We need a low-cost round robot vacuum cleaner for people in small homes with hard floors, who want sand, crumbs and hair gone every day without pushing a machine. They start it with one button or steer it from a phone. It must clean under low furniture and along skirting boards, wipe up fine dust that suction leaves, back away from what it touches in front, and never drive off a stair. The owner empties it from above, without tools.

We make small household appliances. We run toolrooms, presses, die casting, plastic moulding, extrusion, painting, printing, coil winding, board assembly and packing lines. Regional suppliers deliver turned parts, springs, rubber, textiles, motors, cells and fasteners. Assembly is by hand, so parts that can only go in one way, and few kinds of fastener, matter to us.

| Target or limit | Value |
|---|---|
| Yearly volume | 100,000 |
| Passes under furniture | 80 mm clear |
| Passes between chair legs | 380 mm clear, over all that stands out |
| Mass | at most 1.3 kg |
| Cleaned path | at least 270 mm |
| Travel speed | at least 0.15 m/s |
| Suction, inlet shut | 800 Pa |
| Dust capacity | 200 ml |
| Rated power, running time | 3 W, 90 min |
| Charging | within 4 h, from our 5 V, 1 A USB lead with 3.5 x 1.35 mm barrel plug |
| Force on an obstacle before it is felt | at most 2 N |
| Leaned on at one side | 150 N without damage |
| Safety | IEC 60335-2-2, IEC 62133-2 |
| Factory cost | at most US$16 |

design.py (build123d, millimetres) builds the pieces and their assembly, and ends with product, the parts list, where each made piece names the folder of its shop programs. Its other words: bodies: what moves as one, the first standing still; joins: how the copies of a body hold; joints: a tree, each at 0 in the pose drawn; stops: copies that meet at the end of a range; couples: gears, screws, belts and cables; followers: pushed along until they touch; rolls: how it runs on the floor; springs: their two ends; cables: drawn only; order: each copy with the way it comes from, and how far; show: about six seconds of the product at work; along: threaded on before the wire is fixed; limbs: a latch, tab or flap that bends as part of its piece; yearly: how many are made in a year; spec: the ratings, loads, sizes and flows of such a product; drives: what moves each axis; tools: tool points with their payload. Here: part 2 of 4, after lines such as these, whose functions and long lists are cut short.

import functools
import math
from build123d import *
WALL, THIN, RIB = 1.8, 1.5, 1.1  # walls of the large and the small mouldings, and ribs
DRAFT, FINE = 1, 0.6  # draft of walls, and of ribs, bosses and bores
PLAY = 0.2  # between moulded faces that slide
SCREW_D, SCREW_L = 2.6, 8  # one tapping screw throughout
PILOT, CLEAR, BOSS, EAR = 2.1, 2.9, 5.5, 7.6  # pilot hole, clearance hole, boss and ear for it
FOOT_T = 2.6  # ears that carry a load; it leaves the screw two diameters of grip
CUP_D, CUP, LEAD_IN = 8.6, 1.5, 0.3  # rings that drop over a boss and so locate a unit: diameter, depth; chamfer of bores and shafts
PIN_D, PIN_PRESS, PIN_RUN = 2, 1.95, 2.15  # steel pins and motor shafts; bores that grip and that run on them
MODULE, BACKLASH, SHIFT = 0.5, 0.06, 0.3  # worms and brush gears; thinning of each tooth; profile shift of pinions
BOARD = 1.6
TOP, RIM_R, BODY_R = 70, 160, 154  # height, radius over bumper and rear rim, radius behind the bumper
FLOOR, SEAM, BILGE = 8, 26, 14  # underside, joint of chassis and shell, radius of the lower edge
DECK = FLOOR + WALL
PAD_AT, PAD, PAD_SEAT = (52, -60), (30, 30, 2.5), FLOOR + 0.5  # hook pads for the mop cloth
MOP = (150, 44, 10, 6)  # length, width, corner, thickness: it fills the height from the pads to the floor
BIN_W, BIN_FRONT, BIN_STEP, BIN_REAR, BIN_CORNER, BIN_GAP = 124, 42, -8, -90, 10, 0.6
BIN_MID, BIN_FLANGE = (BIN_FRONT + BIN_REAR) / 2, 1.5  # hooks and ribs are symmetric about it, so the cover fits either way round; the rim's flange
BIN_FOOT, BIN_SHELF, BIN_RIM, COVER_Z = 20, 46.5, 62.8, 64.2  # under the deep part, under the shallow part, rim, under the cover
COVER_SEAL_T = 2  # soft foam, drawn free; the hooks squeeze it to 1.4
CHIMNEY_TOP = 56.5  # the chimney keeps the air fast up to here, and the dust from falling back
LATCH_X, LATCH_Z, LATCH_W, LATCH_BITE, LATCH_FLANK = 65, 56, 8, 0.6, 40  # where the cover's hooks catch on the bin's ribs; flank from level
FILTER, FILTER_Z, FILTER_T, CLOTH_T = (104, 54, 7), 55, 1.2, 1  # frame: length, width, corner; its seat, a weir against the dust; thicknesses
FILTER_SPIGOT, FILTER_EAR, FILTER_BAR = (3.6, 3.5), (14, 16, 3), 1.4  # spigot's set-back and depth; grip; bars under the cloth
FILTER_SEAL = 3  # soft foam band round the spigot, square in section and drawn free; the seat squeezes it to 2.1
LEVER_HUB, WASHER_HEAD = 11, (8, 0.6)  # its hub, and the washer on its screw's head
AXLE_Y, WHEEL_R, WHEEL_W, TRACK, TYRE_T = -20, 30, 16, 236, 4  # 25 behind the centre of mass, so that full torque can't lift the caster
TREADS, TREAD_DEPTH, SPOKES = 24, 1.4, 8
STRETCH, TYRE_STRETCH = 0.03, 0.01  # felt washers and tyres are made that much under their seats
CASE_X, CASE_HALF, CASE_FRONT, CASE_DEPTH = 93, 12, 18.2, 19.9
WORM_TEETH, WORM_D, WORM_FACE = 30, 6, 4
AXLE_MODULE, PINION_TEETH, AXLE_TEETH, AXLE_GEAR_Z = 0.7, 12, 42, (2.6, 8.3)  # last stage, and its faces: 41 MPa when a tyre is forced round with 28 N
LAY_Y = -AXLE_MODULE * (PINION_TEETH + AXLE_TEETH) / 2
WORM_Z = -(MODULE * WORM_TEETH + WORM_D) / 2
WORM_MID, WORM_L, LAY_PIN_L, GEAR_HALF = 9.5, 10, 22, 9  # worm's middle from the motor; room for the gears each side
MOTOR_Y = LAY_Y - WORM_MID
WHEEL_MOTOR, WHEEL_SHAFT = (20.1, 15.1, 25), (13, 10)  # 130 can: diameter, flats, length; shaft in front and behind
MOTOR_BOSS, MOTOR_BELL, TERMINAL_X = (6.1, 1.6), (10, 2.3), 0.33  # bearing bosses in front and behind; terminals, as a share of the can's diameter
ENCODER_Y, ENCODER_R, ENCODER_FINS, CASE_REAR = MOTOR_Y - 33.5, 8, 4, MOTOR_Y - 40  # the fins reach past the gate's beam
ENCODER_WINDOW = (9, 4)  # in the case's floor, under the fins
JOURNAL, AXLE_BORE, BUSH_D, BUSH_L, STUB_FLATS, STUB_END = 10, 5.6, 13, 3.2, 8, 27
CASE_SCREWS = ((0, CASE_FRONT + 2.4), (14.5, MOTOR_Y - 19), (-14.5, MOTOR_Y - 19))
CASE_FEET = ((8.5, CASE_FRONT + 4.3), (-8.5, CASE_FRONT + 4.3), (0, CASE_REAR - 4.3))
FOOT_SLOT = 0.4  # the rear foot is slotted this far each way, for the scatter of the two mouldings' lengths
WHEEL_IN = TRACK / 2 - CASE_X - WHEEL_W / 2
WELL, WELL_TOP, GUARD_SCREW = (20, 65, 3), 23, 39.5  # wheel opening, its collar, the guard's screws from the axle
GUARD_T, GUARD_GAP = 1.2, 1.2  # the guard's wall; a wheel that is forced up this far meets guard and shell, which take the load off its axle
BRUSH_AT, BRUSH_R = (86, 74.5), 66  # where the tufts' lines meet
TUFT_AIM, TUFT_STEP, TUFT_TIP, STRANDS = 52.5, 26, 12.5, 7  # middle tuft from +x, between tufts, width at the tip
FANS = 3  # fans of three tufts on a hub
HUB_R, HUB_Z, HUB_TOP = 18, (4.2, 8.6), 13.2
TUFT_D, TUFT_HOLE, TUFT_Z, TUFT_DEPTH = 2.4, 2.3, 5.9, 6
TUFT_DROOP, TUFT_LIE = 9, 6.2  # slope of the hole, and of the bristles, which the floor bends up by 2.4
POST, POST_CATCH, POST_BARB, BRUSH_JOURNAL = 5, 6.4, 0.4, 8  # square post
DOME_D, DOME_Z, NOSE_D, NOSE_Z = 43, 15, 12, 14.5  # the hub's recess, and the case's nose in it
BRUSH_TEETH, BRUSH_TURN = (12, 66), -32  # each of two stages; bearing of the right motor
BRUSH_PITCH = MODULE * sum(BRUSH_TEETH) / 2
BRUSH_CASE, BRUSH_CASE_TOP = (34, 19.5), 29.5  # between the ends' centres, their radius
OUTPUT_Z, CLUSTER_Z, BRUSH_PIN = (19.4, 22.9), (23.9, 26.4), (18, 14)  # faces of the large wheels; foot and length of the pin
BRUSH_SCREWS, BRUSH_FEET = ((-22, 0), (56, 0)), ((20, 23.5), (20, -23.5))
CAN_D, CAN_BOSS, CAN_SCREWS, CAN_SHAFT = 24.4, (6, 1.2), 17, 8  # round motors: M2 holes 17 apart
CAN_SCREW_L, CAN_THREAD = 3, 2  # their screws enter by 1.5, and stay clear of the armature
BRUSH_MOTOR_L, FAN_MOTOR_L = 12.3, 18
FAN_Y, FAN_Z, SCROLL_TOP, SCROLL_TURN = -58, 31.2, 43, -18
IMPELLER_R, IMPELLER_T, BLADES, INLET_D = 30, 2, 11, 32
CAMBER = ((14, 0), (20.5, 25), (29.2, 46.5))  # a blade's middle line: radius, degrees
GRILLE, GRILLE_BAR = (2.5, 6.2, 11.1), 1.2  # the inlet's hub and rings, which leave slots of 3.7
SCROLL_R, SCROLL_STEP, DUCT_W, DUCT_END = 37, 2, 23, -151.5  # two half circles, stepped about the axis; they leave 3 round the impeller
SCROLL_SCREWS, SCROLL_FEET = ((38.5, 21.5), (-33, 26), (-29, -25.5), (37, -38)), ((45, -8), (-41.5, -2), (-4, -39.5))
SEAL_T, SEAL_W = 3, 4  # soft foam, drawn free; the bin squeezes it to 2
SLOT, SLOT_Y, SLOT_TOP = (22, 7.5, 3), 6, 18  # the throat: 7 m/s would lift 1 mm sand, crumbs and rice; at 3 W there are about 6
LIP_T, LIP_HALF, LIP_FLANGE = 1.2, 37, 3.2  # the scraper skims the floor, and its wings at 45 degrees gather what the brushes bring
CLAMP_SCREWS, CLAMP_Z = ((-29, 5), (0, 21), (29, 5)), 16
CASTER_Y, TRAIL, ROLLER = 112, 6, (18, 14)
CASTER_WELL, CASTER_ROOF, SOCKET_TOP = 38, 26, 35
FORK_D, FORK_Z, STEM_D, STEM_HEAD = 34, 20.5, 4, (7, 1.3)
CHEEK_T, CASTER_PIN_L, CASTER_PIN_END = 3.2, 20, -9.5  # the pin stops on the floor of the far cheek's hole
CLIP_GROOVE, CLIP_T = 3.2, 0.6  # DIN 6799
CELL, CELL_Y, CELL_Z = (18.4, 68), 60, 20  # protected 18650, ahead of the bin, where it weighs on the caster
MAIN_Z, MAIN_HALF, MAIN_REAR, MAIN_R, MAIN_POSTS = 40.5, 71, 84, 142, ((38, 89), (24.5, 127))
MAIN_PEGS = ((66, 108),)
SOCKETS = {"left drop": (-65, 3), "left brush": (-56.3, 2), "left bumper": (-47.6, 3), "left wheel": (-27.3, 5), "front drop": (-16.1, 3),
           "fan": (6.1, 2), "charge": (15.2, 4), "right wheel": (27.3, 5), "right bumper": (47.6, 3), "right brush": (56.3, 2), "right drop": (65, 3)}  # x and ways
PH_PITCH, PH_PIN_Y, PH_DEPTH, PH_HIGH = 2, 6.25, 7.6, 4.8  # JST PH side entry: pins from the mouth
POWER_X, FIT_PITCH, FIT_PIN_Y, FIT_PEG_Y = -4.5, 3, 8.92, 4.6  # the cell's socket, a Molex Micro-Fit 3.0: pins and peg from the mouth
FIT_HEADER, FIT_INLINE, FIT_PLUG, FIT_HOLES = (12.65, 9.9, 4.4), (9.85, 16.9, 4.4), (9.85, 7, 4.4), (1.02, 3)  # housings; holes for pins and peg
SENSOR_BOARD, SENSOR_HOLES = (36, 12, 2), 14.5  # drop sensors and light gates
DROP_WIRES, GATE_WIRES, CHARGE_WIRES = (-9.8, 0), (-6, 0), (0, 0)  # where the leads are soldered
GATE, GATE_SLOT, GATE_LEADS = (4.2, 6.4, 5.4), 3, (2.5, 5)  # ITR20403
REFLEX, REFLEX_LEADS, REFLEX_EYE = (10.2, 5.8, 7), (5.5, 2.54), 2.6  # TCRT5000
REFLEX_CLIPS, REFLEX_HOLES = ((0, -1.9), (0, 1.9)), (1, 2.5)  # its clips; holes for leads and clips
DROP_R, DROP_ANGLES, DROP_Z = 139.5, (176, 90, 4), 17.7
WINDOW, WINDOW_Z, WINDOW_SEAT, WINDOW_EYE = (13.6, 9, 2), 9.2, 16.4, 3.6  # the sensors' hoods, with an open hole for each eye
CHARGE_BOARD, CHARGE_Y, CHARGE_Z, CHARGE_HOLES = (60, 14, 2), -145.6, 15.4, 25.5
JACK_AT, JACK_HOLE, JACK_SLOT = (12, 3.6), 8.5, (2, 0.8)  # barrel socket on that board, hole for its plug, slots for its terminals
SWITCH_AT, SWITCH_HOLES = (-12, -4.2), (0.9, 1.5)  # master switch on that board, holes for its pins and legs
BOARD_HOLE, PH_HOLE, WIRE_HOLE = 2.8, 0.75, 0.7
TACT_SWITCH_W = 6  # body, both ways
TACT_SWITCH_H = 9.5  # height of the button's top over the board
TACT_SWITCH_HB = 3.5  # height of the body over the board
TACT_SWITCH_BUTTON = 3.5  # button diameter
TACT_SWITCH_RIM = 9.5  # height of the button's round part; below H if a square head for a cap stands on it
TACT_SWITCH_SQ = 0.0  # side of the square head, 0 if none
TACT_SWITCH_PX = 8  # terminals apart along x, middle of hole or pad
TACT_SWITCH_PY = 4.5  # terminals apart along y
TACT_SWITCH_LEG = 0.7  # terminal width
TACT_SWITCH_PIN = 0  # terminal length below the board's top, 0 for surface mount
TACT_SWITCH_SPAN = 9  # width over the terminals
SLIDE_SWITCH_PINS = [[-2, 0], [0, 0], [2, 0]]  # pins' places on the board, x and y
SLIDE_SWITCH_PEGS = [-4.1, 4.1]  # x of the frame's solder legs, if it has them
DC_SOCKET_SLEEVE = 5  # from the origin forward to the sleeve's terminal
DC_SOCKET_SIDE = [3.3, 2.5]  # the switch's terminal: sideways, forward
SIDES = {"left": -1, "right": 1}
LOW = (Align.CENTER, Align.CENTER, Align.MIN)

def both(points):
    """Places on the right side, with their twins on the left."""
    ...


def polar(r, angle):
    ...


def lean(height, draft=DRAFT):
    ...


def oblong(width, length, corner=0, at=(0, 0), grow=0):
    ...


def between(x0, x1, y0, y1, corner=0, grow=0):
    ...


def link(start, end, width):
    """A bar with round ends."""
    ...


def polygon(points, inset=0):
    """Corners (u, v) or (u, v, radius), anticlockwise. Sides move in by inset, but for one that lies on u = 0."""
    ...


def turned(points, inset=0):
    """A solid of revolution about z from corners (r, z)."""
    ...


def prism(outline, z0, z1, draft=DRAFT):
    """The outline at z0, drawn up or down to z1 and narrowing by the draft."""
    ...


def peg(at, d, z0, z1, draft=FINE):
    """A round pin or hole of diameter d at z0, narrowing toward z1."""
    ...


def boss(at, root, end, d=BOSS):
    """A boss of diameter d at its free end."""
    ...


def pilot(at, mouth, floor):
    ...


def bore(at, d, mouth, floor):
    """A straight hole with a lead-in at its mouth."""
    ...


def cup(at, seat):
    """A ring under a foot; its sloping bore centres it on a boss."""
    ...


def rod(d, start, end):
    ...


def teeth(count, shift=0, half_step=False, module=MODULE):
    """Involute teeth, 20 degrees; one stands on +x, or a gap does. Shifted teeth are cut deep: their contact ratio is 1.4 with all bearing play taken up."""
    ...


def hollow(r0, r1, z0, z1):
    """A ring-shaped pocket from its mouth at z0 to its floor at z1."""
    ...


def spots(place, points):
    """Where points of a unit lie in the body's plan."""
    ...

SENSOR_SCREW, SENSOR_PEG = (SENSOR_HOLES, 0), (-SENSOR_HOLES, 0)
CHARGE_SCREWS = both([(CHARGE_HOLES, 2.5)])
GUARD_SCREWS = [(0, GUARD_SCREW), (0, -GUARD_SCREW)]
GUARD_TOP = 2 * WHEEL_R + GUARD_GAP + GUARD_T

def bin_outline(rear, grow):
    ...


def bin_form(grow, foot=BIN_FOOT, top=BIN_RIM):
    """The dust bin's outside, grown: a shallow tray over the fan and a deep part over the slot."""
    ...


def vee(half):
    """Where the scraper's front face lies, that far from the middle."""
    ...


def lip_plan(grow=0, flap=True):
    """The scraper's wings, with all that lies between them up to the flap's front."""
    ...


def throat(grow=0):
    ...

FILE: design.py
def make_lip_clamp():
    """Its ribs squeeze the lip's flange by a fifth; its collar leads the air on to the bin."""
    foot, top = DECK + 0.8 * THIN, CLAMP_Z + THIN
    with BuildPart() as clamp:
        add(prism(between(-LIP_HALF - 5.5, LIP_HALF + 5.5, vee(SLOT[0] / 2)[1] - 5, vee(LIP_HALF)[1] + 4.5, 3), CLAMP_Z, top))
        add(prism(throat(SEAL_W), top, SLOT_TOP))  # seat of the inlet seal
        add(prism(lip_plan(2.6), CLAMP_Z, foot))
        add(prism(lip_plan(1.4), foot, CLAMP_Z), mode=Mode.SUBTRACT)
        add([prism(throat(LIP_T), CLAMP_Z, foot), *[cup(at, CLAMP_Z) for at in CLAMP_SCREWS]])
        add([prism(throat(0.08), foot, SLOT_TOP, FINE), *[peg(at, CLEAR, CLAMP_Z, top, 0) for at in CLAMP_SCREWS]], mode=Mode.SUBTRACT)
    return clamp.part


def make_sensor_window():
    """Black, with no pane to throw light back; the bar between its holes carries on the sensor's own baffle."""
    floor = WINDOW_Z + RIB
    with BuildPart() as window:
        add(prism(oblong(*WINDOW), WINDOW_SEAT, WINDOW_Z, FINE))
        add(prism(oblong(*WINDOW, grow=1.2), WINDOW_SEAT, WINDOW_SEAT + RIB))
        add(prism(oblong(*WINDOW, grow=-RIB), DROP_Z, floor, FINE), mode=Mode.SUBTRACT)
        add(prism(oblong(RIB, WINDOW[1] - RIB), floor, DROP_Z - REFLEX[2] - 0.1))
        add([peg(at, WINDOW_EYE, WINDOW_Z, floor, 0) for at in both([(REFLEX_EYE, 0)])], mode=Mode.SUBTRACT)
    return window.part


def make_mop_cloth():
    with BuildPart() as cloth:
        with BuildSketch():
            RectangleRounded(*MOP[:3])
        extrude(amount=MOP[3])
    return cloth.part


# ---- Caster


def caster_pin_hole():
    return Pos(0, -TRAIL, ROLLER[0] / 2) * Rot(0, 90, 0) * bore((0, 0), PIN_PRESS, ROLLER[1] / 2 + CHEEK_T + 0.25, CASTER_PIN_END)


def make_caster_fork():
    axle, cheek = ROLLER[0] / 2, ROLLER[1] / 2 + 0.3
    with BuildPart() as fork:
        add(peg((0, 0), FORK_D, FLOOR + 5, FORK_Z + THIN, DRAFT))
        fillet(fork.edges().sort_by(Axis.Z)[-1], 2)
        add(peg((0, 0), FORK_D - 2 * THIN, FLOOR + 5, FORK_Z, DRAFT), mode=Mode.SUBTRACT)
        add(boss((0, 0), FORK_Z + 1, CASTER_ROOF - 0.1, STEM_D + 4))
        flank = polygon([(-TRAIL - 2.6, axle - 3.2, 2), (-TRAIL + 2.6, axle - 3.2, 2), (5, FORK_Z + 0.5), (-TRAIL - 4, FORK_Z + 0.5)])
        for side in SIDES.values():
            plate = prism(between(side * (cheek - 0.1), side * (cheek + CHEEK_T), -FORK_D, FORK_D), FORK_Z + 0.5, 0, FINE)
            add(plate & extrude(Plane.YZ * flank, FORK_D, both=True, mode=Mode.PRIVATE))
        add([bore((0, 0), STEM_D - 0.06, FORK_Z, CASTER_ROOF), caster_pin_hole()], mode=Mode.SUBTRACT)
    return fork.part


def make_caster_roller():
    r, half = ROLLER[0] / 2, ROLLER[1] / 2
    with BuildPart() as roller:
        with BuildSketch(Plane.XZ):
            with BuildLine():
                Polyline((r - 1.6, half), (0, half), (0, -half), (r - 1.6, -half))
                ThreePointArc((r - 1.6, -half), (r, 0), (r - 1.6, half))
            make_face()
        revolve(axis=Axis.Z)
        add([hollow(2.5, r - 2.9, way * half, way * 0.9) for way in (-1, 1)], mode=Mode.SUBTRACT)
        add([bore((0, 0), PIN_RUN, way * half, 0) for way in (-1, 1)], mode=Mode.SUBTRACT)
    return roller.part


STEM_GROOVE = SOCKET_TOP + PLAY - FORK_Z
STEM_L = STEM_GROOVE + CLIP_T + 1.7


def make_caster_stem():
    head_d, head_t = STEM_HEAD
    with BuildPart() as stem:
        add(turned([(0, -head_t), (head_d / 2, -head_t, 0.4), (head_d / 2, 0), (STEM_D / 2, 0), (STEM_D / 2, STEM_L - 0.4), (STEM_D / 2 - 0.4, STEM_L), (0, STEM_L)]))
        with BuildSketch(Plane.XY.offset(STEM_GROOVE)):
            Circle(STEM_D)
            Circle(CLIP_GROOVE / 2, mode=Mode.SUBTRACT)
        extrude(amount=CLIP_T + 0.05, mode=Mode.SUBTRACT)
    return stem.part


# ---- Wheel units: worm, worm wheel with pinion, axle gear. The gears' z runs outward along the axle.


def case_plan(rear, inset=0):
    return between(-CASE_HALF, CASE_HALF, rear, CASE_FRONT, 2.5, -inset)


def case_ears(places, z0, z1, width=EAR - 1):
    """Ears from the case's wall to the screws."""
    roots = [(math.copysign(CASE_HALF - 1, x), y) if abs(x) > CASE_HALF else (x, min(max(y, CASE_REAR + 1), CASE_FRONT - 1)) for x, y in places]
    return [prism(link(root, at, width), z0, z1) for root, at in zip(roots, places)]


def bush_seats(reach=CASE_HALF + 1):
    return rod(BUSH_D + 0.05, (-reach, 0, 0), (reach, 0, 0))


def lay_pin_seats():
    return rod(PIN_D + 0.04, (-LAY_PIN_L / 2 - 0.1, LAY_Y, 0), (LAY_PIN_L / 2 + 0.1, LAY_Y, 0))


def pin_pads(end):
    return [prism(between(side * GEAR_HALF, side * (CASE_HALF - 1), LAY_Y - 2.2, LAY_Y + 2.2), 0, end, -FINE) for side in SIDES.values()]


def make_wheel_case():
    """The lower half. It is the same to left and right, and takes the axle either way."""
    floor, (_, flats, length) = THIN - CASE_DEPTH, WHEEL_MOTOR
    hanging = [*CASE_SCREWS, (SENSOR_HOLES, ENCODER_Y)]
    front, slot = CASE_FEET[:2], [(0, CASE_FEET[2][1] + way * FOOT_SLOT) for way in (-1, 1)]
    with BuildPart() as room:
        add(prism(case_plan(CASE_REAR, THIN), 0, floor))
        add(pin_pads(floor), mode=Mode.SUBTRACT)
        add(prism(between(-CASE_HALF, CASE_HALF, MOTOR_Y + 0.1, MOTOR_Y + THIN), WORM_Z + 4, floor, -0.5), mode=Mode.SUBTRACT)  # bulkheads before and behind the motor
        add(prism(between(-6.5, 6.5, MOTOR_Y - length - 1.6, MOTOR_Y - length - 0.2), WORM_Z - 2, floor, -0.5), mode=Mode.SUBTRACT)
        add(Rot(90, 0, 0) * prism(link((0, WORM_Z), (0, 0), MOTOR_BOSS[0] + 0.1) & oblong(20, 20, 0, (0, -10)), -MOTOR_Y - 2, -MOTOR_Y + 2, 0))
        add(rod(MOTOR_BELL[0] + PLAY, (0, MOTOR_Y - length + 1, WORM_Z), (0, MOTOR_Y - length - 2, WORM_Z)))
        add([prism(oblong(10, RIB, 0, (0, MOTOR_Y - back)), floor, WORM_Z - flats / 2, 0) for back in (4, 17)], mode=Mode.SUBTRACT)
    with BuildPart() as case:
        add(prism(case_plan(CASE_REAR), 0, -CASE_DEPTH))
        add(case_ears([(-SENSOR_HOLES, ENCODER_Y)], 0, -FOOT_T))
        add(case_ears(hanging, 0, -SCREW_L, BOSS + 0.2))
        add(case_ears([*front, slot[0]], 0, -SCREW_L, CUP_D))  # deep cups, which drop over the chassis's bosses and carry the wheel's overhang
        add([peg(at, BOSS + PLAY, -FOOT_T, -SCREW_L, -3) for at in front] + [prism(link(*slot, BOSS + PLAY), -FOOT_T, -SCREW_L, -3)], mode=Mode.SUBTRACT)
        add(peg((-SENSOR_HOLES, ENCODER_Y), SCREW_D, 0, BOARD + 0.6, 2))
        add([room.part, bush_seats(), lay_pin_seats()], mode=Mode.SUBTRACT)
        add(prism(oblong(*ENCODER_WINDOW, 1, (0, ENCODER_Y)), floor, -CASE_DEPTH, 0), mode=Mode.SUBTRACT)
        add([pilot(at, 0, -SCREW_L) for at in hanging] + [peg(at, CLEAR, 0, -FOOT_T, 0) for at in front] + [prism(link(*slot, CLEAR), 0, -FOOT_T, 0)], mode=Mode.SUBTRACT)
    return case.part


COVER_REAR, DUST_WALL_Y = MOTOR_Y - WHEEL_MOTOR[2] + 1, MOTOR_Y - 4.2


def case_hood(inset):
    side = [(COVER_REAR - 5, -5), (CASE_FRONT + 0.2, -5), (CASE_FRONT + 0.2, CASE_FRONT, 14), (LAY_Y + 8, CASE_FRONT, 12), (MOTOR_Y, 9, 6), (MOTOR_Y - 2, 3.3, 2), (COVER_REAR - 5, 3.3)]
    return prism(case_plan(COVER_REAR, inset), 0, 2 * CASE_FRONT) & Solid.extrude((Plane.YZ.offset(-2 * CASE_HALF) * polygon(side, inset)).face(), (4 * CASE_HALF, 0, 0))


def can_section(d, flats):
    with BuildSketch() as section:
        Circle(d / 2)
        Rectangle(d + 1, flats, mode=Mode.INTERSECT)
    return section.sketch


def make_wheel_case_cover():
    (d, flats, length), lap = WHEEL_MOTOR, CASE_HALF - THIN - 0.1
    with BuildPart() as room:
        add(case_hood(THIN))
        add(pin_pads(CASE_FRONT), mode=Mode.SUBTRACT)
    with BuildPart() as cover:
        add(case_hood(0))
        add(case_ears(CASE_SCREWS, 0, FOOT_T))
        add([room.part, bush_seats(), lay_pin_seats()], mode=Mode.SUBTRACT)
        add(prism(oblong(10, 1.2, 0, (0, MOTOR_Y - 17)), 2.5, WORM_Z + flats / 2))  # holds the motor down
        add([prism(oblong(2 * lap, 1.3, 0, (0, DUST_WALL_Y)), 0, WORM_Z + 4), prism(oblong(2 * CASE_HALF - 2, 1.3, 0, (0, DUST_WALL_Y)), 0, 2.5, 0)])  # shuts the greased gears off, round the can
        add(Pos(0, MOTOR_Y, WORM_Z) * Rot(90, 0, 0) * prism(can_section(d + PLAY, flats), 0, length, 0), mode=Mode.SUBTRACT)
        add([prism(between(side * (lap - 1.2), side * lap, COVER_REAR + 3, DUST_WALL_Y), 0, -2) for side in SIDES.values()])  # lap the lower half
        add([prism(between(side * (lap - 1.2), side * (CASE_HALF - 1), COVER_REAR + 3, DUST_WALL_Y), 0, 2.5, 0) for side in SIDES.values()])
        add([peg(at, CLEAR, 0, FOOT_T, 0) for at in CASE_SCREWS], mode=Mode.SUBTRACT)
    return cover.part


def worm_bore():
    """The shaft bottoms in it."""
    return bore((0, 0), PIN_PRESS, MOTOR_BOSS[1] + 0.8, WHEEL_SHAFT[0])


def make_worm():
    """Single start, right hand, lead angle 4.8 degrees. Its origin is the motor's face."""
    lead, r = math.pi * MODULE, WORM_D / 2
    root, tip, start = r - 1.25 * MODULE, r + MODULE, WORM_MID - WORM_L / 2
    gap = lambda at: lead / 4 + BACKLASH / 2 + (at - r) * math.tan(math.radians(20))
    section = polygon([(root, -gap(root)), (tip + 0.1, -gap(tip + 0.1)), (tip + 0.1, gap(tip + 0.1)), (root, gap(root))])
    groove = Solid.sweep((Plane.XZ * section).face(), Wire([Edge.make_helix(lead, lead, r)]), is_frenet=True)
    with BuildPart() as worm:
        add(Rot(0, 0, 70) * turned([(0, MOTOR_BOSS[1] + 0.8), (root - 0.15, MOTOR_BOSS[1] + 0.8), (root - 0.15, start - 0.5), (tip, start + 0.4), (tip, start + WORM_L - 0.9), (root - 0.15, start + WORM_L), (0, start + WORM_L)]))
        for turn in range(-4, 4):
            add(Pos(0, 0, WORM_MID + (turn + 0.5) * lead) * groove, mode=Mode.SUBTRACT)
        add(worm_bore(), mode=Mode.SUBTRACT)
    return worm.part


def make_worm_wheel():
    """Its teeth are straight, as a two-part mould makes them: the worm's lead moves the contact 0.7 off their middle, well within the face."""
    end, half = GEAR_HALF - PLAY, WORM_FACE / 2
    with BuildPart() as gear:
        extrude(teeth(WORM_TEETH), half, both=True)
        extrude(Plane.XY.offset(half) * teeth(PINION_TEETH, SHIFT, True, AXLE_MODULE), AXLE_GEAR_Z[1] - half)
        add([peg((0, 0), 4.8, -half, -end), peg((0, 0), 3.9, AXLE_GEAR_Z[1], end)])  # the short hub keeps the gate's scar off the case
        add(hollow(2.4, 5.4, -half, 0), mode=Mode.SUBTRACT)
        add([bore((0, 0), PIN_RUN, -half - 0.5, end), peg((0, 0), 2.9, -end, -half - 0.5)], mode=Mode.SUBTRACT)  # the spacer is relieved
    return gear.part


BUSH_FACE = GEAR_HALF + 0.3


def stub(grow=0):
    """The axle's end, with two flats for the wheel."""
    return peg((0, 0), JOURNAL - 0.2 + 2 * grow, WHEEL_IN, STUB_END) & prism(oblong(STUB_FLATS, 2 * JOURNAL, grow=grow), WHEEL_IN, STUB_END, FINE)


def make_axle_gear():
    (z0, z1), shoulder, end, collar = AXLE_GEAR_Z, BUSH_FACE - PLAY, BUSH_FACE + BUSH_L, JOURNAL + 1.8
    core_end = STUB_END - SCREW_L
    with BuildPart() as gear:
        extrude(Plane.XY.offset(z0) * teeth(AXLE_TEETH, -SHIFT, module=AXLE_MODULE), z1 - z0)
        add([hollow(collar / 2 + 0.1, 11.8, z0, z0 + 1.8), hollow(collar / 2 + 0.1, 11.8, z1, z1 - 1.8)], mode=Mode.SUBTRACT)
        add([peg((0, 0), collar, z0 + 1.8, -shoulder), peg((0, 0), collar, z1 - 1.8, shoulder)])
        add(peg((0, 0), JOURNAL, -end, end, 0))
        add([peg((0, 0), JOURNAL - 0.05, end, WHEEL_IN), stub()])
        ends = gear.faces().sort_by(Axis.Z)
        chamfer(ends[0].edges() + ends[-1].edges(), LEAD_IN)
        add([peg((0, 0), AXLE_BORE, -end, core_end), pilot((0, 0), STUB_END, core_end)], mode=Mode.SUBTRACT)
    return gear.part


def make_axle_bush():
    with BuildPart() as bush:
        add(turned([(JOURNAL / 2 + 0.4, 0), (BUSH_D / 2 + 1.2, 0), (BUSH_D / 2 + 1.2, 1), (BUSH_D / 2, 1), (BUSH_D / 2, BUSH_L), (JOURNAL / 2 + 0.1, BUSH_L), (JOURNAL / 2 + 0.1, 0.3)]))
    return bush.part


def make_encoder_cap():
    """The shaft bottoms in its hub, which sets the fins in the gate's slot."""
    floor = MOTOR_Y - WHEEL_MOTOR[2] - WHEEL_SHAFT[1] - ENCODER_Y
    with BuildPart() as cap:
        with BuildSketch():
            Circle(ENCODER_R - 3)
            with PolarLocations(ENCODER_R - 2, ENCODER_FINS):
                Rectangle(5, 4.2)
            Circle(ENCODER_R, mode=Mode.INTERSECT)
        extrude(amount=0.5, both=True)
        add([peg((0, 0), 4.6, 0.5, 4), peg((0, 0), 4.6, -0.5, floor - RIB)])
        add(bore((0, 0), PIN_PRESS, 4, floor), mode=Mode.SUBTRACT)
    return cap.part


RIM_SEAT = WHEEL_R - TYRE_T


def tyre_keys(grow=0):
    return [Rot(0, 0, 360 * k / SPOKES) * prism(oblong(3, 2, 0, (RIM_SEAT - 0.3, 0), grow), WHEEL_IN + 1.2, WHEEL_IN + WHEEL_W, FINE) for k in range(SPOKES)]


def make_wheel():
    z0, z1 = WHEEL_IN, WHEEL_IN + WHEEL_W
    with BuildPart() as wheel:
        add([peg((0, 0), 2 * RIM_SEAT + 3.6, z0, z0 + 1.2), peg((0, 0), 2 * RIM_SEAT, z0 + 1.2, z1), *tyre_keys()])
        add([peg((0, 0), 2 * RIM_SEAT - 3, z0, STUB_END, DRAFT), peg((0, 0), 2 * RIM_SEAT - 3.3, z1, STUB_END + THIN)], mode=Mode.SUBTRACT)
        with BuildPart() as hub:
            add(boss((0, 0), STUB_END, z0 + PLAY, JOURNAL + 3.4))
            add(stub(0.06), mode=Mode.SUBTRACT)
            chamfer(hub.faces().sort_by(Axis.Z)[0].inner_wires()[0].edges(), LEAD_IN)
        add([Rot(0, 0, 360 * k / SPOKES) * prism(between(JOURNAL / 2 + 1, RIM_SEAT - 1, -0.6, 0.6), STUB_END + 0.2, z0 + 4, FINE) for k in range(SPOKES)])
        add(peg((0, 0), CLEAR, STUB_END, z1, 0), mode=Mode.SUBTRACT)
    return wheel.part


def make_tyre():
    """Two staggered rows of tread blocks; it is stretched over the rim and keyed to it."""
    # Drawn as moulded; the stretch adds about 0.2 to its radius
    z0, z1 = WHEEL_IN + 1.2, WHEEL_IN + WHEEL_W
    with BuildPart() as tyre:
        with Locations((0, 0, z0)):
            Cylinder(WHEEL_R, z1 - z0, align=LOW)
        fillet(tyre.edges().filter_by(GeomType.CIRCLE), 0.8)
        for row, (outer, inner) in enumerate(((z0, (z0 + z1) / 2 - 1), (z1, (z0 + z1) / 2 + 1))):
            add([Rot(0, 0, 360 * (k + 0.25 + row / 2) / TREADS) * prism(oblong(2 * TREAD_DEPTH, 2.6, 0, (WHEEL_R, 0)), outer, inner) for k in range(TREADS)], mode=Mode.SUBTRACT)
        add([peg((0, 0), 2 * RIM_SEAT * (1 - TYRE_STRETCH), z0, z1), *tyre_keys(0.05)], mode=Mode.SUBTRACT)
    return tyre.part


def guard_form(grow):
    r, roof = WELL[1] / 2 - 0.3 + grow, GUARD_TOP - GUARD_T + grow
    side = [(-r - lean(r), WELL_TOP), (r + lean(r), WELL_TOP), (r, roof, r - 0.5), (-r, roof, r - 0.5)]
    return prism(oblong(WELL[0], 2 * WELL[1], grow=grow - 0.2), WELL_TOP, TOP, FINE) & Solid.extrude((Plane.YZ.offset(-WELL[0]) * polygon(side)).face(), (2 * WELL[0], 0, 0))


def guard_notch():
    return Solid.extrude((Plane.YZ.offset(-WELL[0]) * polygon([(-6.8, WELL_TOP - 1), (6.8, WELL_TOP - 1), (6, WHEEL_R + 6, 5), (-6, WHEEL_R + 6, 5)])).face(), (WELL[0], 0, 0))


def make_wheel_guard():
    with BuildPart() as guard:
        add(guard_form(GUARD_T))
        add([prism(link(*GUARD_SCREWS, CUP_D + 0.4), WELL_TOP, WELL_TOP + THIN), *[cup(at, WELL_TOP) for at in GUARD_SCREWS]])
        add([guard_form(0), guard_notch(), *[peg(at, CLEAR, WELL_TOP, WELL_TOP + THIN, 0) for at in GUARD_SCREWS]], mode=Mode.SUBTRACT)
    return guard.part


# ---- Brush units: two spur stages under an upright motor


def brush_plan(inset=0):
    return link((0, 0), (BRUSH_CASE[0], 0), 2 * (BRUSH_CASE[1] - inset))


def brush_ears(places, z0, z1, width=EAR - 1):
    roots = [(x, 0.75 * y) if y else (x - math.copysign(4, x), 0) for x, y in places]
    return [prism(link(root, at, width), z0, z1) for root, at in zip(roots, places)]


def make_brush_case():
    foot, top, (pin_foot, _) = DOME_Z + WALL, BRUSH_CASE_TOP, BRUSH_PIN
    with BuildPart() as case:
        add(prism(brush_plan(), top, foot))
        add(brush_ears(BRUSH_FEET, top, top - FOOT_T))
        add(brush_ears(BRUSH_SCREWS, top, top - SCREW_L, BOSS + 0.2))
        add(prism(brush_plan(1.3), top, foot + 1.3), mode=Mode.SUBTRACT)
        add([peg((0, 0), NOSE_D, foot, NOSE_Z, 0), peg((0, 0), NOSE_D - 0.6, foot + 1, OUTPUT_Z[0] - 0.1), peg((BRUSH_PITCH, 0), 4.6, foot + 1, OUTPUT_Z[0] + 0.2)])
        add([bore((0, 0), BRUSH_JOURNAL + PLAY, OUTPUT_Z[0] - 0.1, NOSE_Z), bore((BRUSH_PITCH, 0), PIN_D + 0.04, OUTPUT_Z[0] + 0.2, pin_foot - 0.1)], mode=Mode.SUBTRACT)
        add([pilot(at, top, top - SCREW_L) for at in BRUSH_SCREWS] + [peg(at, CLEAR, top, top - FOOT_T, 0) for at in BRUSH_FEET], mode=Mode.SUBTRACT)
    return case.part


def make_brush_case_cover():
    foot, top, motor = BRUSH_CASE_TOP, BRUSH_CASE_TOP + THIN, 2 * BRUSH_PITCH
    with BuildPart() as cover:
        add(prism(brush_plan(), foot, top))
        add(brush_ears(BRUSH_SCREWS, foot, top))
        with BuildPart() as lip:  # centres it in the case
            add(prism(brush_plan(1.36), foot, foot - 2.8))
            chamfer(lip.faces().sort_by(Axis.Z)[0].edges(), 0.4)
            add(prism(brush_plan(2.4), foot - 2.8, foot), mode=Mode.SUBTRACT)
        add([prism(between(-17, motor - CAN_D / 2 - 2, y - 0.6, y + 0.6), top, top + 3, FINE) for y in (-4.5, 4.5)])  # ribs against the push on the brush
        add([boss((0, 0), foot, CLUSTER_Z[1] + 0.5, 6.6), boss((BRUSH_PITCH, 0), foot, CLUSTER_Z[1] + PLAY, 4.6), peg((BRUSH_PITCH, 0), 4.6, top, sum(BRUSH_PIN) + 1.2)])
        add([bore((0, 0), 3.6 + PLAY, CLUSTER_Z[1] + 0.5, foot + 0.4), bore((BRUSH_PITCH, 0), PIN_D + 0.04, CLUSTER_Z[1] + PLAY, sum(BRUSH_PIN) + 0.1)], mode=Mode.SUBTRACT)
        add(peg((motor, 0), CAN_BOSS[0] + 0.1, foot, top, 0), mode=Mode.SUBTRACT)
        add([peg((motor, way * CAN_SCREWS / 2), 2.3, foot, top, 0) for way in (-1, 1)] + [peg(at, CLEAR, foot, top, 0) for at in BRUSH_SCREWS], mode=Mode.SUBTRACT)
    return cover.part


def large_wheel(z0, z1, hub):
    """66 teeth on a rim and a thin web."""
    with BuildPart() as wheel:
        extrude(Plane.XY.offset(z0) * teeth(BRUSH_TEETH[1], -SHIFT), z1 - z0)
        add(hollow(hub, 14, z1, z0 + 1.3), mode=Mode.SUBTRACT)
    return wheel.part


def make_brush_pinion():
    """The shaft bottoms in it; its pointed end finds the mesh."""
    foot, floor = CLUSTER_Z[0] - 0.8, BRUSH_CASE_TOP + THIN - CAN_SHAFT
    top = foot + 4.7
    with BuildPart() as pinion:
        extrude(Plane.XY.offset(foot) * teeth(BRUSH_TEETH[0], SHIFT, half_step=True), top - foot)
        add(turned([(0, foot), (2.6, foot), (4, CLUSTER_Z[0] + 0.2), (4, top), (0, top)]), mode=Mode.INTERSECT)
        add(peg((0, 0), 4.4, foot, floor - 1, 20))
        add(bore((0, 0), PIN_PRESS, top, floor), mode=Mode.SUBTRACT)
    return pinion.part


def make_brush_cluster_gear():
    foot = OUTPUT_Z[0] + 0.3
    with BuildPart() as gear:
        add(large_wheel(*CLUSTER_Z, 2.3))
        extrude(Plane.XY.offset(foot) * teeth(BRUSH_TEETH[0], SHIFT, half_step=True), CLUSTER_Z[0] - foot)
        add(bore((0, 0), PIN_RUN, foot, BRUSH_CASE_TOP), mode=Mode.SUBTRACT)
    return gear.part


def make_brush_output_gear():
    """With its shaft, and the split square post that the brush clicks onto."""
    tip, catch = HUB_Z[0], POST_CATCH - 0.1
    with BuildPart() as gear:
        add(large_wheel(*OUTPUT_Z, 3.2))
        add(peg((0, 0), BRUSH_JOURNAL, OUTPUT_Z[0], HUB_TOP, 0))
        add([peg((0, 0), 4.2, OUTPUT_Z[1], CLUSTER_Z[1] + 0.3), peg((0, 0), 3.6, CLUSTER_Z[1] + 0.3, BRUSH_CASE_TOP - 0.4, 0)])
        ends = gear.faces().sort_by(Axis.Z)
        chamfer(ends[0].edges() + ends[-1].edges(), LEAD_IN)
        add(prism(oblong(POST, POST), HUB_TOP, tip, FINE))
        reach = POST / 2 + POST_BARB
        extrude(Plane.XZ * polygon([(-2.3, tip), (2.3, tip), (reach, catch - 0.7), (reach, catch - 0.3), (2.3, catch + 0.15), (-2.3, catch + 0.15), (-reach, catch - 0.3), (-reach, catch - 0.7)]), 2, both=True)
        add([prism(oblong(2.4, POST + 1), tip, HUB_TOP, FINE), prism(oblong(2.2, POST - 0.4, 0.9), HUB_TOP, OUTPUT_Z[1] - 1.5, FINE)], mode=Mode.SUBTRACT)
    return gear.part


def make_felt_washer():
    with BuildPart() as washer:
        Cylinder(7.5, 1.5, align=LOW)
        Cylinder(BRUSH_JOURNAL * (1 - STRETCH) / 2, 1.5, align=LOW, mode=Mode.SUBTRACT)
    return washer.part


def tuft_places():
    """Each tuft's z runs outward and down from the hub's rim."""
    return [Rot(0, 0, 360 * fan / FANS + k * TUFT_STEP) * Pos(HUB_R, 0, TUFT_Z) * Rot(0, 90 + TUFT_DROOP, 0) for fan in range(FANS) for k in (-1, 0, 1)]


def hub_blank():
    z0, z1 = HUB_Z
    with BuildPart() as hub:
        add(turned([(0, z0), (HUB_R - 0.1, z0, 0.5), (HUB_R + 0.1, z1, 0.5), (10.3, z1), (10, z0 + 1.8), (5.7, z0 + 1.8), (5.5, HUB_TOP), (0, HUB_TOP)]))
        add([peg((0, 0), 8.6, z0, POST_CATCH, 3), prism(oblong(POST, POST, grow=0.08), HUB_TOP, POST_CATCH, FINE)], mode=Mode.SUBTRACT)
    return hub.part


def make_brush_hub():
    r = TUFT_HOLE / 2
    drill = turned([(0, -TUFT_DEPTH - r / math.tan(math.radians(59))), (r, -TUFT_DEPTH), (r, 1), (0, 1)])
    with BuildPart() as hub:
        add(hub_blank())
        add([place * drill for place in tuft_places()], mode=Mode.SUBTRACT)
    return hub.part


def make_tuft():
    """Nylon bristles, anchored at the root and spread flat toward the floor."""
    length, neck, spread = (BRUSH_R - HUB_R) / math.cos(math.radians(TUFT_LIE)), 6, TUFT_TIP / 2
    with BuildPart() as tuft:
        with BuildSketch(Plane.YZ.rotated((0, TUFT_LIE - TUFT_DROOP, 0))):
            Polygon((-1, 0), (1, 0), (spread, length), (-spread, length), align=None)
            for k in range(1, STRANDS):
                at = 2 * k / STRANDS - 1
                Polygon((at * (spread + 1) / 2, length / 2), (at * spread + 0.2, length), (at * spread - 0.2, length), align=None, mode=Mode.SUBTRACT)
        extrude(amount=0.6, both=True)
        add(peg((0, 0), TUFT_D, -TUFT_DEPTH, neck, 0))
    return tuft.part


# ---- Fan


def scroll_plan(grow=0, end=DUCT_END):
    small, large, step = SCROLL_R - SCROLL_STEP + grow, SCROLL_R + SCROLL_STEP + grow, SCROLL_STEP
    inner = SCROLL_R + step - DUCT_W - grow
    tongue = (inner, step - math.sqrt(small**2 - inner**2))
    with BuildSketch() as outline:
        with BuildLine():
            ThreePointArc(tongue, (-small, step), (0, step + small))
            RadiusArc((0, step + small), (large, -step), large)
            Polyline((large, -step), (large, -RIM_R), (inner, -RIM_R), tongue)
        make_face()
        fillet(outline.vertices().sort_by_distance((*tongue, 0))[0], 2.5 - grow)
    return Rot(0, 0, SCROLL_TURN) * outline.sketch & between(-RIM_R, RIM_R, end - FAN_Y, RIM_R)


def scroll_ears(places, z0, z1, width=EAR - 1):
    return [prism(link((x - 5 * x / math.hypot(x, y), y - 5 * y / math.hypot(x, y)) if y > -35 or x < 0 else (x - 5, y + 2), (x, y), width), z0, z1) for x, y in places]

def make_scroll():
    floor = FAN_Z + THIN
    with BuildPart() as scroll:
        add(prism(scroll_plan(THIN + 0.2), FAN_Z, SCROLL_TOP))
        add(scroll_ears(SCROLL_SCREWS, FAN_Z, floor) + scroll_ears(SCROLL_FEET, FAN_Z, floor, CUP_D + 0.4) + [cup(at, FAN_Z) for at in SCROLL_FEET])
        add(prism(scroll_plan(0.1, DUCT_END - 5), SCROLL_TOP, floor), mode=Mode.SUBTRACT)
        add([peg((0, 0), CAN_BOSS[0] + 0.1, FAN_Z, floor, 0), *[peg((0, way * CAN_SCREWS / 2), 2.3, FAN_Z, floor, 0) for way in (-1, 1)]], mode=Mode.SUBTRACT)
        add([peg(at, CLEAR, FAN_Z, floor, 0) for at in SCROLL_SCREWS + SCROLL_FEET], mode=Mode.SUBTRACT)
    return scroll.part


def make_scroll_cover():
    top = SCROLL_TOP + THIN
    with BuildPart() as cover:
        add(prism(scroll_plan(THIN), SCROLL_TOP, top))
        add(scroll_ears(SCROLL_SCREWS, SCROLL_TOP, top))
        add([boss(at, SCROLL_TOP, FAN_Z + THIN) for at in SCROLL_SCREWS])
        add(prism(scroll_plan(-0.05, DUCT_END + 1), SCROLL_TOP, SCROLL_TOP - 1, 8) - prism(scroll_plan(-1.25, DUCT_END - 5), SCROLL_TOP - 1, SCROLL_TOP))  # centres it in the scroll
        with BuildSketch(Plane.XY.offset(SCROLL_TOP)):  # inlet grille
            Circle(INLET_D / 2)
            for r in reversed(GRILLE[1:]):
                Circle(r + GRILLE_BAR, mode=Mode.SUBTRACT)
                Circle(r)
            with PolarLocations(0, 3):
                Rectangle(INLET_D + 1, GRILLE_BAR, mode=Mode.SUBTRACT)
            Circle(GRILLE[0], mode=Mode.SUBTRACT)
        extrude(amount=THIN, mode=Mode.SUBTRACT)
        add([pilot(at, FAN_Z + THIN, SCROLL_TOP) for at in SCROLL_SCREWS], mode=Mode.SUBTRACT)
    return cover.part


def make_impeller():
    """Open, with blades swept back; it turns clockwise seen from above. Its middle rises over the motor's screws."""
    z0, z1, tips = FAN_Z + THIN + 1, FAN_Z + THIN + 2.3, SCROLL_TOP - 0.7
    disc, middle, nose = z0 + IMPELLER_T, z1 + IMPELLER_T, FAN_Z + CAN_SHAFT + 1.2
    with BuildSketch() as blade:
        with BuildLine(mode=Mode.PRIVATE):
            camber = ThreePointArc(*[polar(*at) for at in CAMBER])
        SlotArc(camber, 1.25)
    with BuildPart() as impeller:
        add(turned([(0, z1), (11.5, z1), (14, z0), (IMPELLER_R, z0), (IMPELLER_R, disc), (14.6, disc), (12, middle), (3.6, middle), (2.4, middle + 1.2), (2.3, nose, 1), (0, nose)]))
        add(boss((0, 0), z1, z0, 4.8))
        add([Rot(0, 0, 360 * k / BLADES) * prism(blade.sketch, z0 + 1, tips) for k in range(BLADES)])
        add(bore((0, 0), PIN_PRESS, z0, FAN_Z + CAN_SHAFT), mode=Mode.SUBTRACT)
    return impeller.part


def make_fan_seal():
    with BuildPart() as seal:
        Cylinder(INLET_D / 2 + 0.5 + SEAL_W, SEAL_T, align=LOW)
        Cylinder(INLET_D / 2 + 0.5, SEAL_T, align=LOW, mode=Mode.SUBTRACT)
    return seal.part


def make_inlet_seal():
    with BuildPart() as seal:
        with BuildSketch():
            add(throat(SEAL_W - 0.3))
            add(throat(), mode=Mode.SUBTRACT)
        extrude(amount=SEAL_T)
    return seal.part




LATCH_BARB_Z = LATCH_Z - lean(LATCH_BITE, LATCH_FLANK) - 0.05
FILTER_CELL = [(side - 2 * FILTER_SPIGOT[0] - FILTER_BAR) / count for side, count in zip(FILTER, (4, 2))]


def bin_room(inset):
    return bin_form(-inset, BIN_FOOT + inset, BIN_RIM + 1)


def latch_pieces(profile, width, at=(0,)):
    """A profile (x, z) on both sides of the bin, drawn down from the cover."""
    right = [Solid.extrude((Plane.XZ * polygon(profile)).face(), (0, BIN_REAR, 0)) & prism(oblong(2 * BIN_W, width, 0, (0, BIN_MID + y)), COVER_Z, BIN_SHELF, FINE) for y in at]
    return right + [piece.mirror(Plane.YZ) for piece in right]


def latch_windows():
    """In the cover's tabs, outside its seal; the steel that forms the hooks' barbs passes through them."""
    return [prism(between(side * (BIN_W / 2 + BIN_FLANGE + 0.1), side * (LATCH_X + 0.45), BIN_MID - LATCH_W / 2 - 0.4, BIN_MID + LATCH_W / 2 + 0.4), COVER_Z + THIN, LATCH_BARB_Z - 0.15)
            for side in SIDES.values()]


def make_bin():
    """The chimney's hood throws the dirt forward into the deep part, away from the filter."""
    floor, wall = BIN_SHELF + THIN, BIN_W / 2 - 1
    rib = [(wall, LATCH_Z - lean(LATCH_X - 0.1 - wall, LATCH_FLANK)), (LATCH_X - 0.1, LATCH_Z), (LATCH_X, BIN_RIM), (wall, BIN_RIM)]
    with BuildPart() as chimney:
        add(prism(throat(THIN), BIN_FOOT, BIN_RIM, FINE))
        add([prism(throat(-0.25), BIN_RIM, CHIMNEY_TOP, FINE), prism(between(-SLOT[0], SLOT[0], SLOT_Y + 0.5, BIN_FRONT), BIN_RIM, CHIMNEY_TOP)], mode=Mode.SUBTRACT)
    with BuildPart() as seat:
        add(prism(oblong(*FILTER, (0, FAN_Y), lean(FILTER_Z - floor)), floor, FILTER_Z))
        add(prism(oblong(*FILTER, (0, FAN_Y), -THIN), FILTER_Z, floor, 0.5), mode=Mode.SUBTRACT)
        chamfer(seat.faces().sort_by(Axis.Z)[-1].inner_wires()[0].edges(), 0.5)
    with BuildPart() as dust_bin:
        add([bin_form(0), prism(bin_outline(BIN_REAR, BIN_FLANGE), BIN_RIM, BIN_RIM - THIN), *latch_pieces(rib, 1.4, (-2.5, 2.5))])
        add(bin_room(THIN), mode=Mode.SUBTRACT)
        add([chimney.part, seat.part])
        add([peg((0, FAN_Y), INLET_D, BIN_SHELF, floor, 0), prism(throat(), BIN_FOOT, CHIMNEY_TOP, FINE)], mode=Mode.SUBTRACT)
    return dust_bin.part


def make_bin_cover():
    """Its two hooks hold about 12 N each, against the seal's 6 N in all, so the bin can be lifted by the tabs; a thumb under one tab opens it."""
    tip, barb, plug_end = LATCH_X - 0.1 - LATCH_BITE, LATCH_BARB_Z, BIN_RIM - 2
    hook = [(LATCH_X + 0.6, barb - 2.4), (LATCH_X + 1.4, barb - 2.4), (LATCH_X + 1.55, COVER_Z), (LATCH_X + 0.3, COVER_Z),
            (LATCH_X + 0.15, barb + lean(LATCH_BITE + 0.25, LATCH_FLANK)), (tip, barb), (tip, barb - 0.3)]
    with BuildPart() as cover:
        add(prism(bin_outline(BIN_REAR, BIN_FLANGE), COVER_Z, COVER_Z + THIN))
        add(prism(oblong(2 * (LATCH_X + 3.5), LATCH_W + 12, 3, (0, BIN_MID)), COVER_Z, COVER_Z + THIN))  # thumb tabs
        add(latch_windows(), mode=Mode.SUBTRACT)
        add(latch_pieces(hook, LATCH_W))
        with BuildPart() as plug:  # only centres it, with 0.3 of play
            add(prism(bin_outline(BIN_REAR, -THIN - 0.3), COVER_Z, plug_end))
            chamfer(plug.faces().sort_by(Axis.Z)[0].edges(), 0.4)
            add(prism(bin_outline(BIN_REAR, -THIN - 1.5), plug_end, COVER_Z), mode=Mode.SUBTRACT)
        ribs = [between(x - 0.65, x + 0.65, BIN_REAR + 2.6, BIN_FRONT - 2.6) for x in (-FILTER_CELL[0], FILTER_CELL[0])]
        add([prism(rib, COVER_Z, FILTER_Z + FILTER_T + 0.85 * CLOTH_T, FINE) for rib in ribs])  # stiffen it against the seal, and hold the filter down
    return cover.part


def make_cover_seal():
    with BuildPart() as seal:
        with BuildSketch():
            add(bin_outline(BIN_REAR, BIN_FLANGE))
            add(bin_outline(BIN_REAR, -THIN), mode=Mode.SUBTRACT)
        extrude(amount=COVER_SEAL_T)
    return seal.part


def make_filter_frame():
    """Its flange lies on z = 0."""
    set_back, depth = FILTER_SPIGOT
    window = [side - FILTER_BAR + 2 * lean(depth) for side in FILTER_CELL]
    with BuildPart() as frame:
        with BuildSketch():
            add([oblong(*FILTER), oblong(*FILTER_EAR, (0, FILTER[1] / 2 + 1))])
        extrude(amount=FILTER_T)
        add(prism(oblong(*FILTER, grow=-set_back), 0, -depth))
        with GridLocations(*FILTER_CELL, 4, 2):
            add(prism(oblong(*window, 2.2), -depth, FILTER_T), mode=Mode.SUBTRACT)
    return frame.part


def make_filter_seal():
    with BuildPart() as seal:
        with BuildSketch():
            add(oblong(*FILTER, grow=FILTER_SEAL - FILTER_SPIGOT[0]))
            add(oblong(*FILTER, grow=-FILTER_SPIGOT[0]), mode=Mode.SUBTRACT)
        extrude(amount=FILTER_SEAL)
    return seal.part


def make_filter_cloth():
    with BuildPart() as cloth:
        extrude(oblong(*FILTER, grow=-0.2), CLOTH_T)
    return cloth.part


# ---- Boards


def socket_pins(x, ways):
    return [(x + (k - (ways - 1) / 2) * PH_PITCH, MAIN_REAR + PH_PIN_Y) for k in range(ways)]


def power_pins():
    return [(POWER_X + k * FIT_PITCH, MAIN_REAR + FIT_PIN_Y) for k in (-1, 0, 1)]


def main_board_plan():
    with BuildSketch() as outline:
        Circle(MAIN_R)
        add(between(-MAIN_HALF, MAIN_HALF, MAIN_REAR, RIM_R), mode=Mode.INTERSECT)
        fillet(outline.vertices(), 3)
    return outline.sketch


def wire_pads(at, ways):
    """A row of holes across a small board, for the wires of its lead."""
    return [(at[0], at[1] + (k - (ways - 1) / 2) * PH_PITCH) for k in range(ways)]


def four_leads(across, along):
    return both([(across / 2, along / 2), (across / 2, -along / 2)])


def jack_slots():
    """Centre pin, sleeve and switch."""
    on = Pos(*JACK_AT)
    return [on, on * Pos(0, -DC_SOCKET_SLEEVE), on * Pos(DC_SOCKET_SIDE[0], -DC_SOCKET_SIDE[1]) * Rot(0, 0, 90)]


def drilled_board(outline, holes, slots=()):
    with BuildPart() as board:
        with BuildSketch():
            add(outline)
            for d, places in holes:
                with Locations(*places):
                    Circle(d / 2, mode=Mode.SUBTRACT)
            for place in slots:
                with Locations(place):
                    SlotOverall(*JACK_SLOT, mode=Mode.SUBTRACT)
        extrude(amount=BOARD)
    return board.part


def make_main_board():
    return drilled_board(main_board_plan(), [(BOARD_HOLE, both(MAIN_POSTS + MAIN_PEGS)), (PH_HOLE, [at for socket in SOCKETS.values() for at in socket_pins(*socket)]),
                                             *zip(FIT_HOLES, (power_pins(), [(POWER_X, MAIN_REAR + FIT_PEG_Y)]))])


def make_gate_board():
    return drilled_board(oblong(*SENSOR_BOARD), [(BOARD_HOLE, [SENSOR_SCREW, SENSOR_PEG]), (WIRE_HOLE, wire_pads(GATE_WIRES, 3) + four_leads(*GATE_LEADS))])


def make_drop_board():
    return drilled_board(oblong(*SENSOR_BOARD), [(BOARD_HOLE, [SENSOR_SCREW, SENSOR_PEG]), (WIRE_HOLE, wire_pads(DROP_WIRES, 3)), *zip(REFLEX_HOLES, (four_leads(*REFLEX_LEADS), REFLEX_CLIPS))])


def make_charge_board():
    pins, legs = spots(Pos(*SWITCH_AT), SLIDE_SWITCH_PINS), spots(Pos(*SWITCH_AT), [(x, 0) for x in SLIDE_SWITCH_PEGS])
    holes = [(BOARD_HOLE, CHARGE_SCREWS), (WIRE_HOLE, wire_pads(CHARGE_WIRES, 4)), *zip(SWITCH_HOLES, (pins, legs))]
    return drilled_board(oblong(*CHARGE_BOARD), holes, jack_slots())


# ---- Bought parts


def pan_screw(d, length, head_d, head_h, tip_d, tip_l):
    with BuildPart() as screw:
        add(turned([(0, -length), (tip_d / 2, -length), (d / 2, tip_l - length), (d / 2, 0), (head_d / 2, 0), (head_d / 2, head_h, 0.5 * head_h), (0, head_h)]))
        add([prism(oblong(*size), head_h, 0.4 * head_h, 5) for size in ((0.55 * head_d, 0.6), (0.6, 0.55 * head_d))], mode=Mode.SUBTRACT)
    return screw.part


def make_screw():
    return pan_screw(SCREW_D, SCREW_L, 4.9, 2.16, 0.5, 2.08)


def make_lever_screw():
    washer_d, washer_t = WASHER_HEAD
    with BuildPart() as screw:
        add([make_screw(), peg((0, 0), washer_d, 0, washer_t, 0)])
    return screw.part


def make_motor_screw():
    return pan_screw(2, CAN_SCREW_L, 4, 1.6, 1.5, 0.24)


def dowel(length, lead_in=0.2):
    with BuildPart() as pin:
        Cylinder(PIN_D / 2, length, align=LOW)
        chamfer(pin.edges().filter_by(GeomType.CIRCLE), lead_in)
    return pin.part


def can_motor(d, flats, length, nose, bell, tail):
    """The front lies on z = 0, the can at -z."""
    with BuildPart() as motor:
        extrude(can_section(d, flats), -length)
        fillet(motor.faces().sort_by(Axis.Z)[-1].edges(), 0.9)
        add([peg((0, 0), nose[0], 0, nose[1], 0), peg((0, 0), bell[0], -length, -length - bell[1], 0)])
        with Locations(*[(side * TERMINAL_X * d, 0, -length - 2.5) for side in SIDES.values()]):
            Box(0.4, 2, 2.5, align=LOW)
        add(peg((0, 0), PIN_D + 0.06, nose[1], -tail, 0), mode=Mode.SUBTRACT)
        if flats > d:
            add([peg((way * CAN_SCREWS / 2, 0), 2, 0, -CAN_THREAD, 0) for way in (-1, 1)], mode=Mode.SUBTRACT)
    return motor.part


def motor_shaft(front, rear):
    with BuildPart() as shaft:
        add(peg((0, 0), PIN_D, front, -rear, 0))
        chamfer(shaft.edges().filter_by(GeomType.CIRCLE), LEAD_IN)
    return shaft.part


def make_wheel_motor():
    return can_motor(*WHEEL_MOTOR, MOTOR_BOSS, MOTOR_BELL, WHEEL_MOTOR[2] + MOTOR_BELL[1])


def make_brush_motor():
    return can_motor(CAN_D, CAN_D + 1, BRUSH_MOTOR_L, CAN_BOSS, CAN_BOSS, BRUSH_MOTOR_L)


def make_fan_motor():
    return can_motor(CAN_D, CAN_D + 1, FAN_MOTOR_L, CAN_BOSS, CAN_BOSS, FAN_MOTOR_L)


def make_e_clip():
    with BuildPart() as clip:
        with BuildSketch():
            Circle(3.5)
            Circle(CLIP_GROOVE / 2, mode=Mode.SUBTRACT)
            Polygon((0, -1.35), (1, -1.35), (4, -2.2), (4, 2.2), (1, 1.35), (0, 1.35), align=None, mode=Mode.SUBTRACT)
        extrude(amount=CLIP_T)
    return clip.part


def make_cell():
    with BuildPart() as cell:
        Cylinder(CELL[0] / 2, CELL[1])
        fillet(cell.edges().filter_by(GeomType.CIRCLE), 1)
    return cell.part


def make_hook_pad():
    with BuildPart() as pad:
        extrude(oblong(*PAD[:2], 2), PAD[2])
    return pad.part


def make_light_gate():
    with BuildPart() as gate:
        Box(*GATE, align=LOW)
        with Locations((0, 0, 1.2)):
            Box(GATE[0], GATE_SLOT, GATE[2], align=LOW, mode=Mode.SUBTRACT)
        add([peg(at, 0.5, 0, -BOARD - 1, 0) for at in four_leads(*GATE_LEADS)])
    return gate.part


def make_reflex_sensor():
    length, width, height = REFLEX
    with BuildPart() as sensor:
        Box(length, width, height - 1.5, align=LOW)
        Box(1, width, height, align=LOW)
        with Locations((-REFLEX_EYE, 0, height - 1.5), (REFLEX_EYE, 0, height - 1.5)):
            Sphere(1.45)
        add([peg(at, 0.5, 0, -BOARD - 1, 0) for at in four_leads(*REFLEX_LEADS)])
        add([peg(at, 2, 0, -BOARD - 1.2, 0) for at in REFLEX_CLIPS])  # the clips, without their barbs
    return sensor.part


def make_socket(ways):
    """JST PH, side entry; the mouth lies on y = 0 and faces -y."""
    half = (ways + 1) * PH_PITCH / 2 - 0.05
    with BuildPart() as socket:
        add(prism(between(-half, half, 0, PH_DEPTH), 0, PH_HIGH, 0))
        add([prism(between(0.6 - half, half - 0.6, 0, 4.8), 0.6, PH_HIGH - 0.6, 0), prism(between(-0.6, 0.6, 0, 3.5), 1, PH_HIGH, 0)], mode=Mode.SUBTRACT)
        add([peg((x, PH_PIN_Y), 0.6, 0, -3.4, 0) for x, _ in socket_pins(0, ways)])
    return socket.part


def fit_pockets(grow):
    """The three chambers of a Micro-Fit; the first has a cut corner, which is its key."""
    side, middle = 1.25 + grow, FIT_HEADER[2] / 2
    keyed = polygon([(-side, 0.6 - side), (0.6 - side, -side), (side, -side), (side, side), (-side, side)])
    return [Pos(k * FIT_PITCH, 0, middle) * Rot(90, 0, 0) * prism(keyed if k < 0 else oblong(2 * side, 2 * side), 0, -FIT_PLUG[1], 0) for k in (-1, 0, 1)]


def make_power_socket(on_board=True):
    """Molex Micro-Fit 3.0, on a board or on a lead; the mouth lies on y = 0 and faces -y."""
    width, depth, height = FIT_HEADER if on_board else FIT_INLINE
    with BuildPart() as socket:
        add([prism(between(-width / 2, width / 2, 0, depth), 0, height, 0), prism(between(-0.7, 0.7, 0.5, 2), height, height + 0.8, 0)])  # with the lug for the plug's latch
        add(fit_pockets(0), mode=Mode.SUBTRACT)
        if on_board:
            add([peg((k * FIT_PITCH, FIT_PIN_Y), 0.64, 0, -3.2, 0) for k in (-1, 0, 1)] + [peg((0, FIT_PEG_Y), FIT_HOLES[1] - 0.1, 0, -3.2, 0)])
    return socket.part


def make_power_plug():
    # Its latch is drawn without the hook
    width, depth, height = FIT_PLUG
    with BuildPart() as plug:
        add([prism(between(-width / 2, width / 2, -depth, 0), 0, height, 0), *fit_pockets(0.02)])
        add([prism(between(-1.5, 1.5, -3, -2), height, height + 1, 0), prism(between(-1.5, 1.5, -depth + 1, 3), height + 1, height + 1.8, 0)])
    return plug.part


def make_plug(ways):
    half = (ways + 1) * PH_PITCH / 2 - 0.1
    with BuildPart() as plug:
        add([prism(between(0.53 - half, half - 0.53, 0, 4.8), 0.58, PH_HIGH - 0.58, 0), prism(between(-half, half, -2, 0), 0.2, PH_HIGH, 0)])
        add(prism(between(-0.5, 0.5, 0, 3.4), 1, PH_HIGH, 0))  # key
    return plug.part


def make_tact_switch_body():
    side, pin = TACT_SWITCH_W / 2, TACT_SWITCH_PX / 2
    leg = [(side - 0.3, 1), (side - 0.3, 1.3), (side + 0.7, 1.3), (side + 0.7, 0.3), (TACT_SWITCH_SPAN / 2, 0.3), (TACT_SWITCH_SPAN / 2, 0), (side + 0.4, 0), (side + 0.4, 1)]
    if TACT_SWITCH_PIN:  # kinked, so that it holds in the board until it is soldered
        leg = [(side - 0.3, 1), (side - 0.3, 1.3), (pin + 0.15, 1.3), (pin + 0.15, 0), (TACT_SWITCH_SPAN / 2, -1), (pin + 0.15, -2), (pin + 0.1, -TACT_SWITCH_PIN),
               (pin - 0.1, -TACT_SWITCH_PIN), (pin - 0.15, -2), (TACT_SWITCH_SPAN / 2 - 0.3, -1), (pin - 0.15, 0), (pin - 0.15, 1)]
    with BuildPart() as body:
        with Locations((0, 0, (TACT_SWITCH_HB - 0.4) / 2)):
            Box(TACT_SWITCH_W, TACT_SWITCH_W, TACT_SWITCH_HB - 0.4)
        with Locations((0, 0, TACT_SWITCH_HB - 0.2)):
            Box(TACT_SWITCH_W - 0.3, TACT_SWITCH_W - 0.3, 0.4)  # the steel cover
        with Locations(*[(s * 0.38 * TACT_SWITCH_W, t * 0.38 * TACT_SWITCH_W, TACT_SWITCH_HB + 0.1) for s in (-1, 1) for t in (-1, 1)]):
            Cylinder(0.07 * TACT_SWITCH_W, 0.2)  # the pegs that rivet it on
        with Locations((0, 0, TACT_SWITCH_HB)):
            Cylinder(TACT_SWITCH_BUTTON / 2 + 0.1, 2.6, mode=Mode.SUBTRACT)
        for y in (-TACT_SWITCH_PY / 2, TACT_SWITCH_PY / 2):
            with BuildSketch(Plane.XZ.offset(y)):
                with BuildLine():
                    Polyline(*leg, close=True)
                make_face()
                mirror(about=Plane.YZ)
            extrude(amount=TACT_SWITCH_LEG / 2, both=True)
    return body.part


def make_tact_switch_button():
    with BuildPart() as button:
        with Locations((0, 0, TACT_SWITCH_HB - 0.8)):
            Cylinder(TACT_SWITCH_BUTTON / 2, TACT_SWITCH_RIM - TACT_SWITCH_HB + 0.8, align=(Align.CENTER, Align.CENTER, Align.MIN))
        chamfer(button.faces().sort_by(Axis.Z)[-1].edges(), 0.15)
        if TACT_SWITCH_SQ:
            with Locations((0, 0, (TACT_SWITCH_RIM + TACT_SWITCH_H) / 2)):
                Box(TACT_SWITCH_SQ, TACT_SWITCH_SQ, TACT_SWITCH_H - TACT_SWITCH_RIM)  # a cap presses onto it
    return button.part
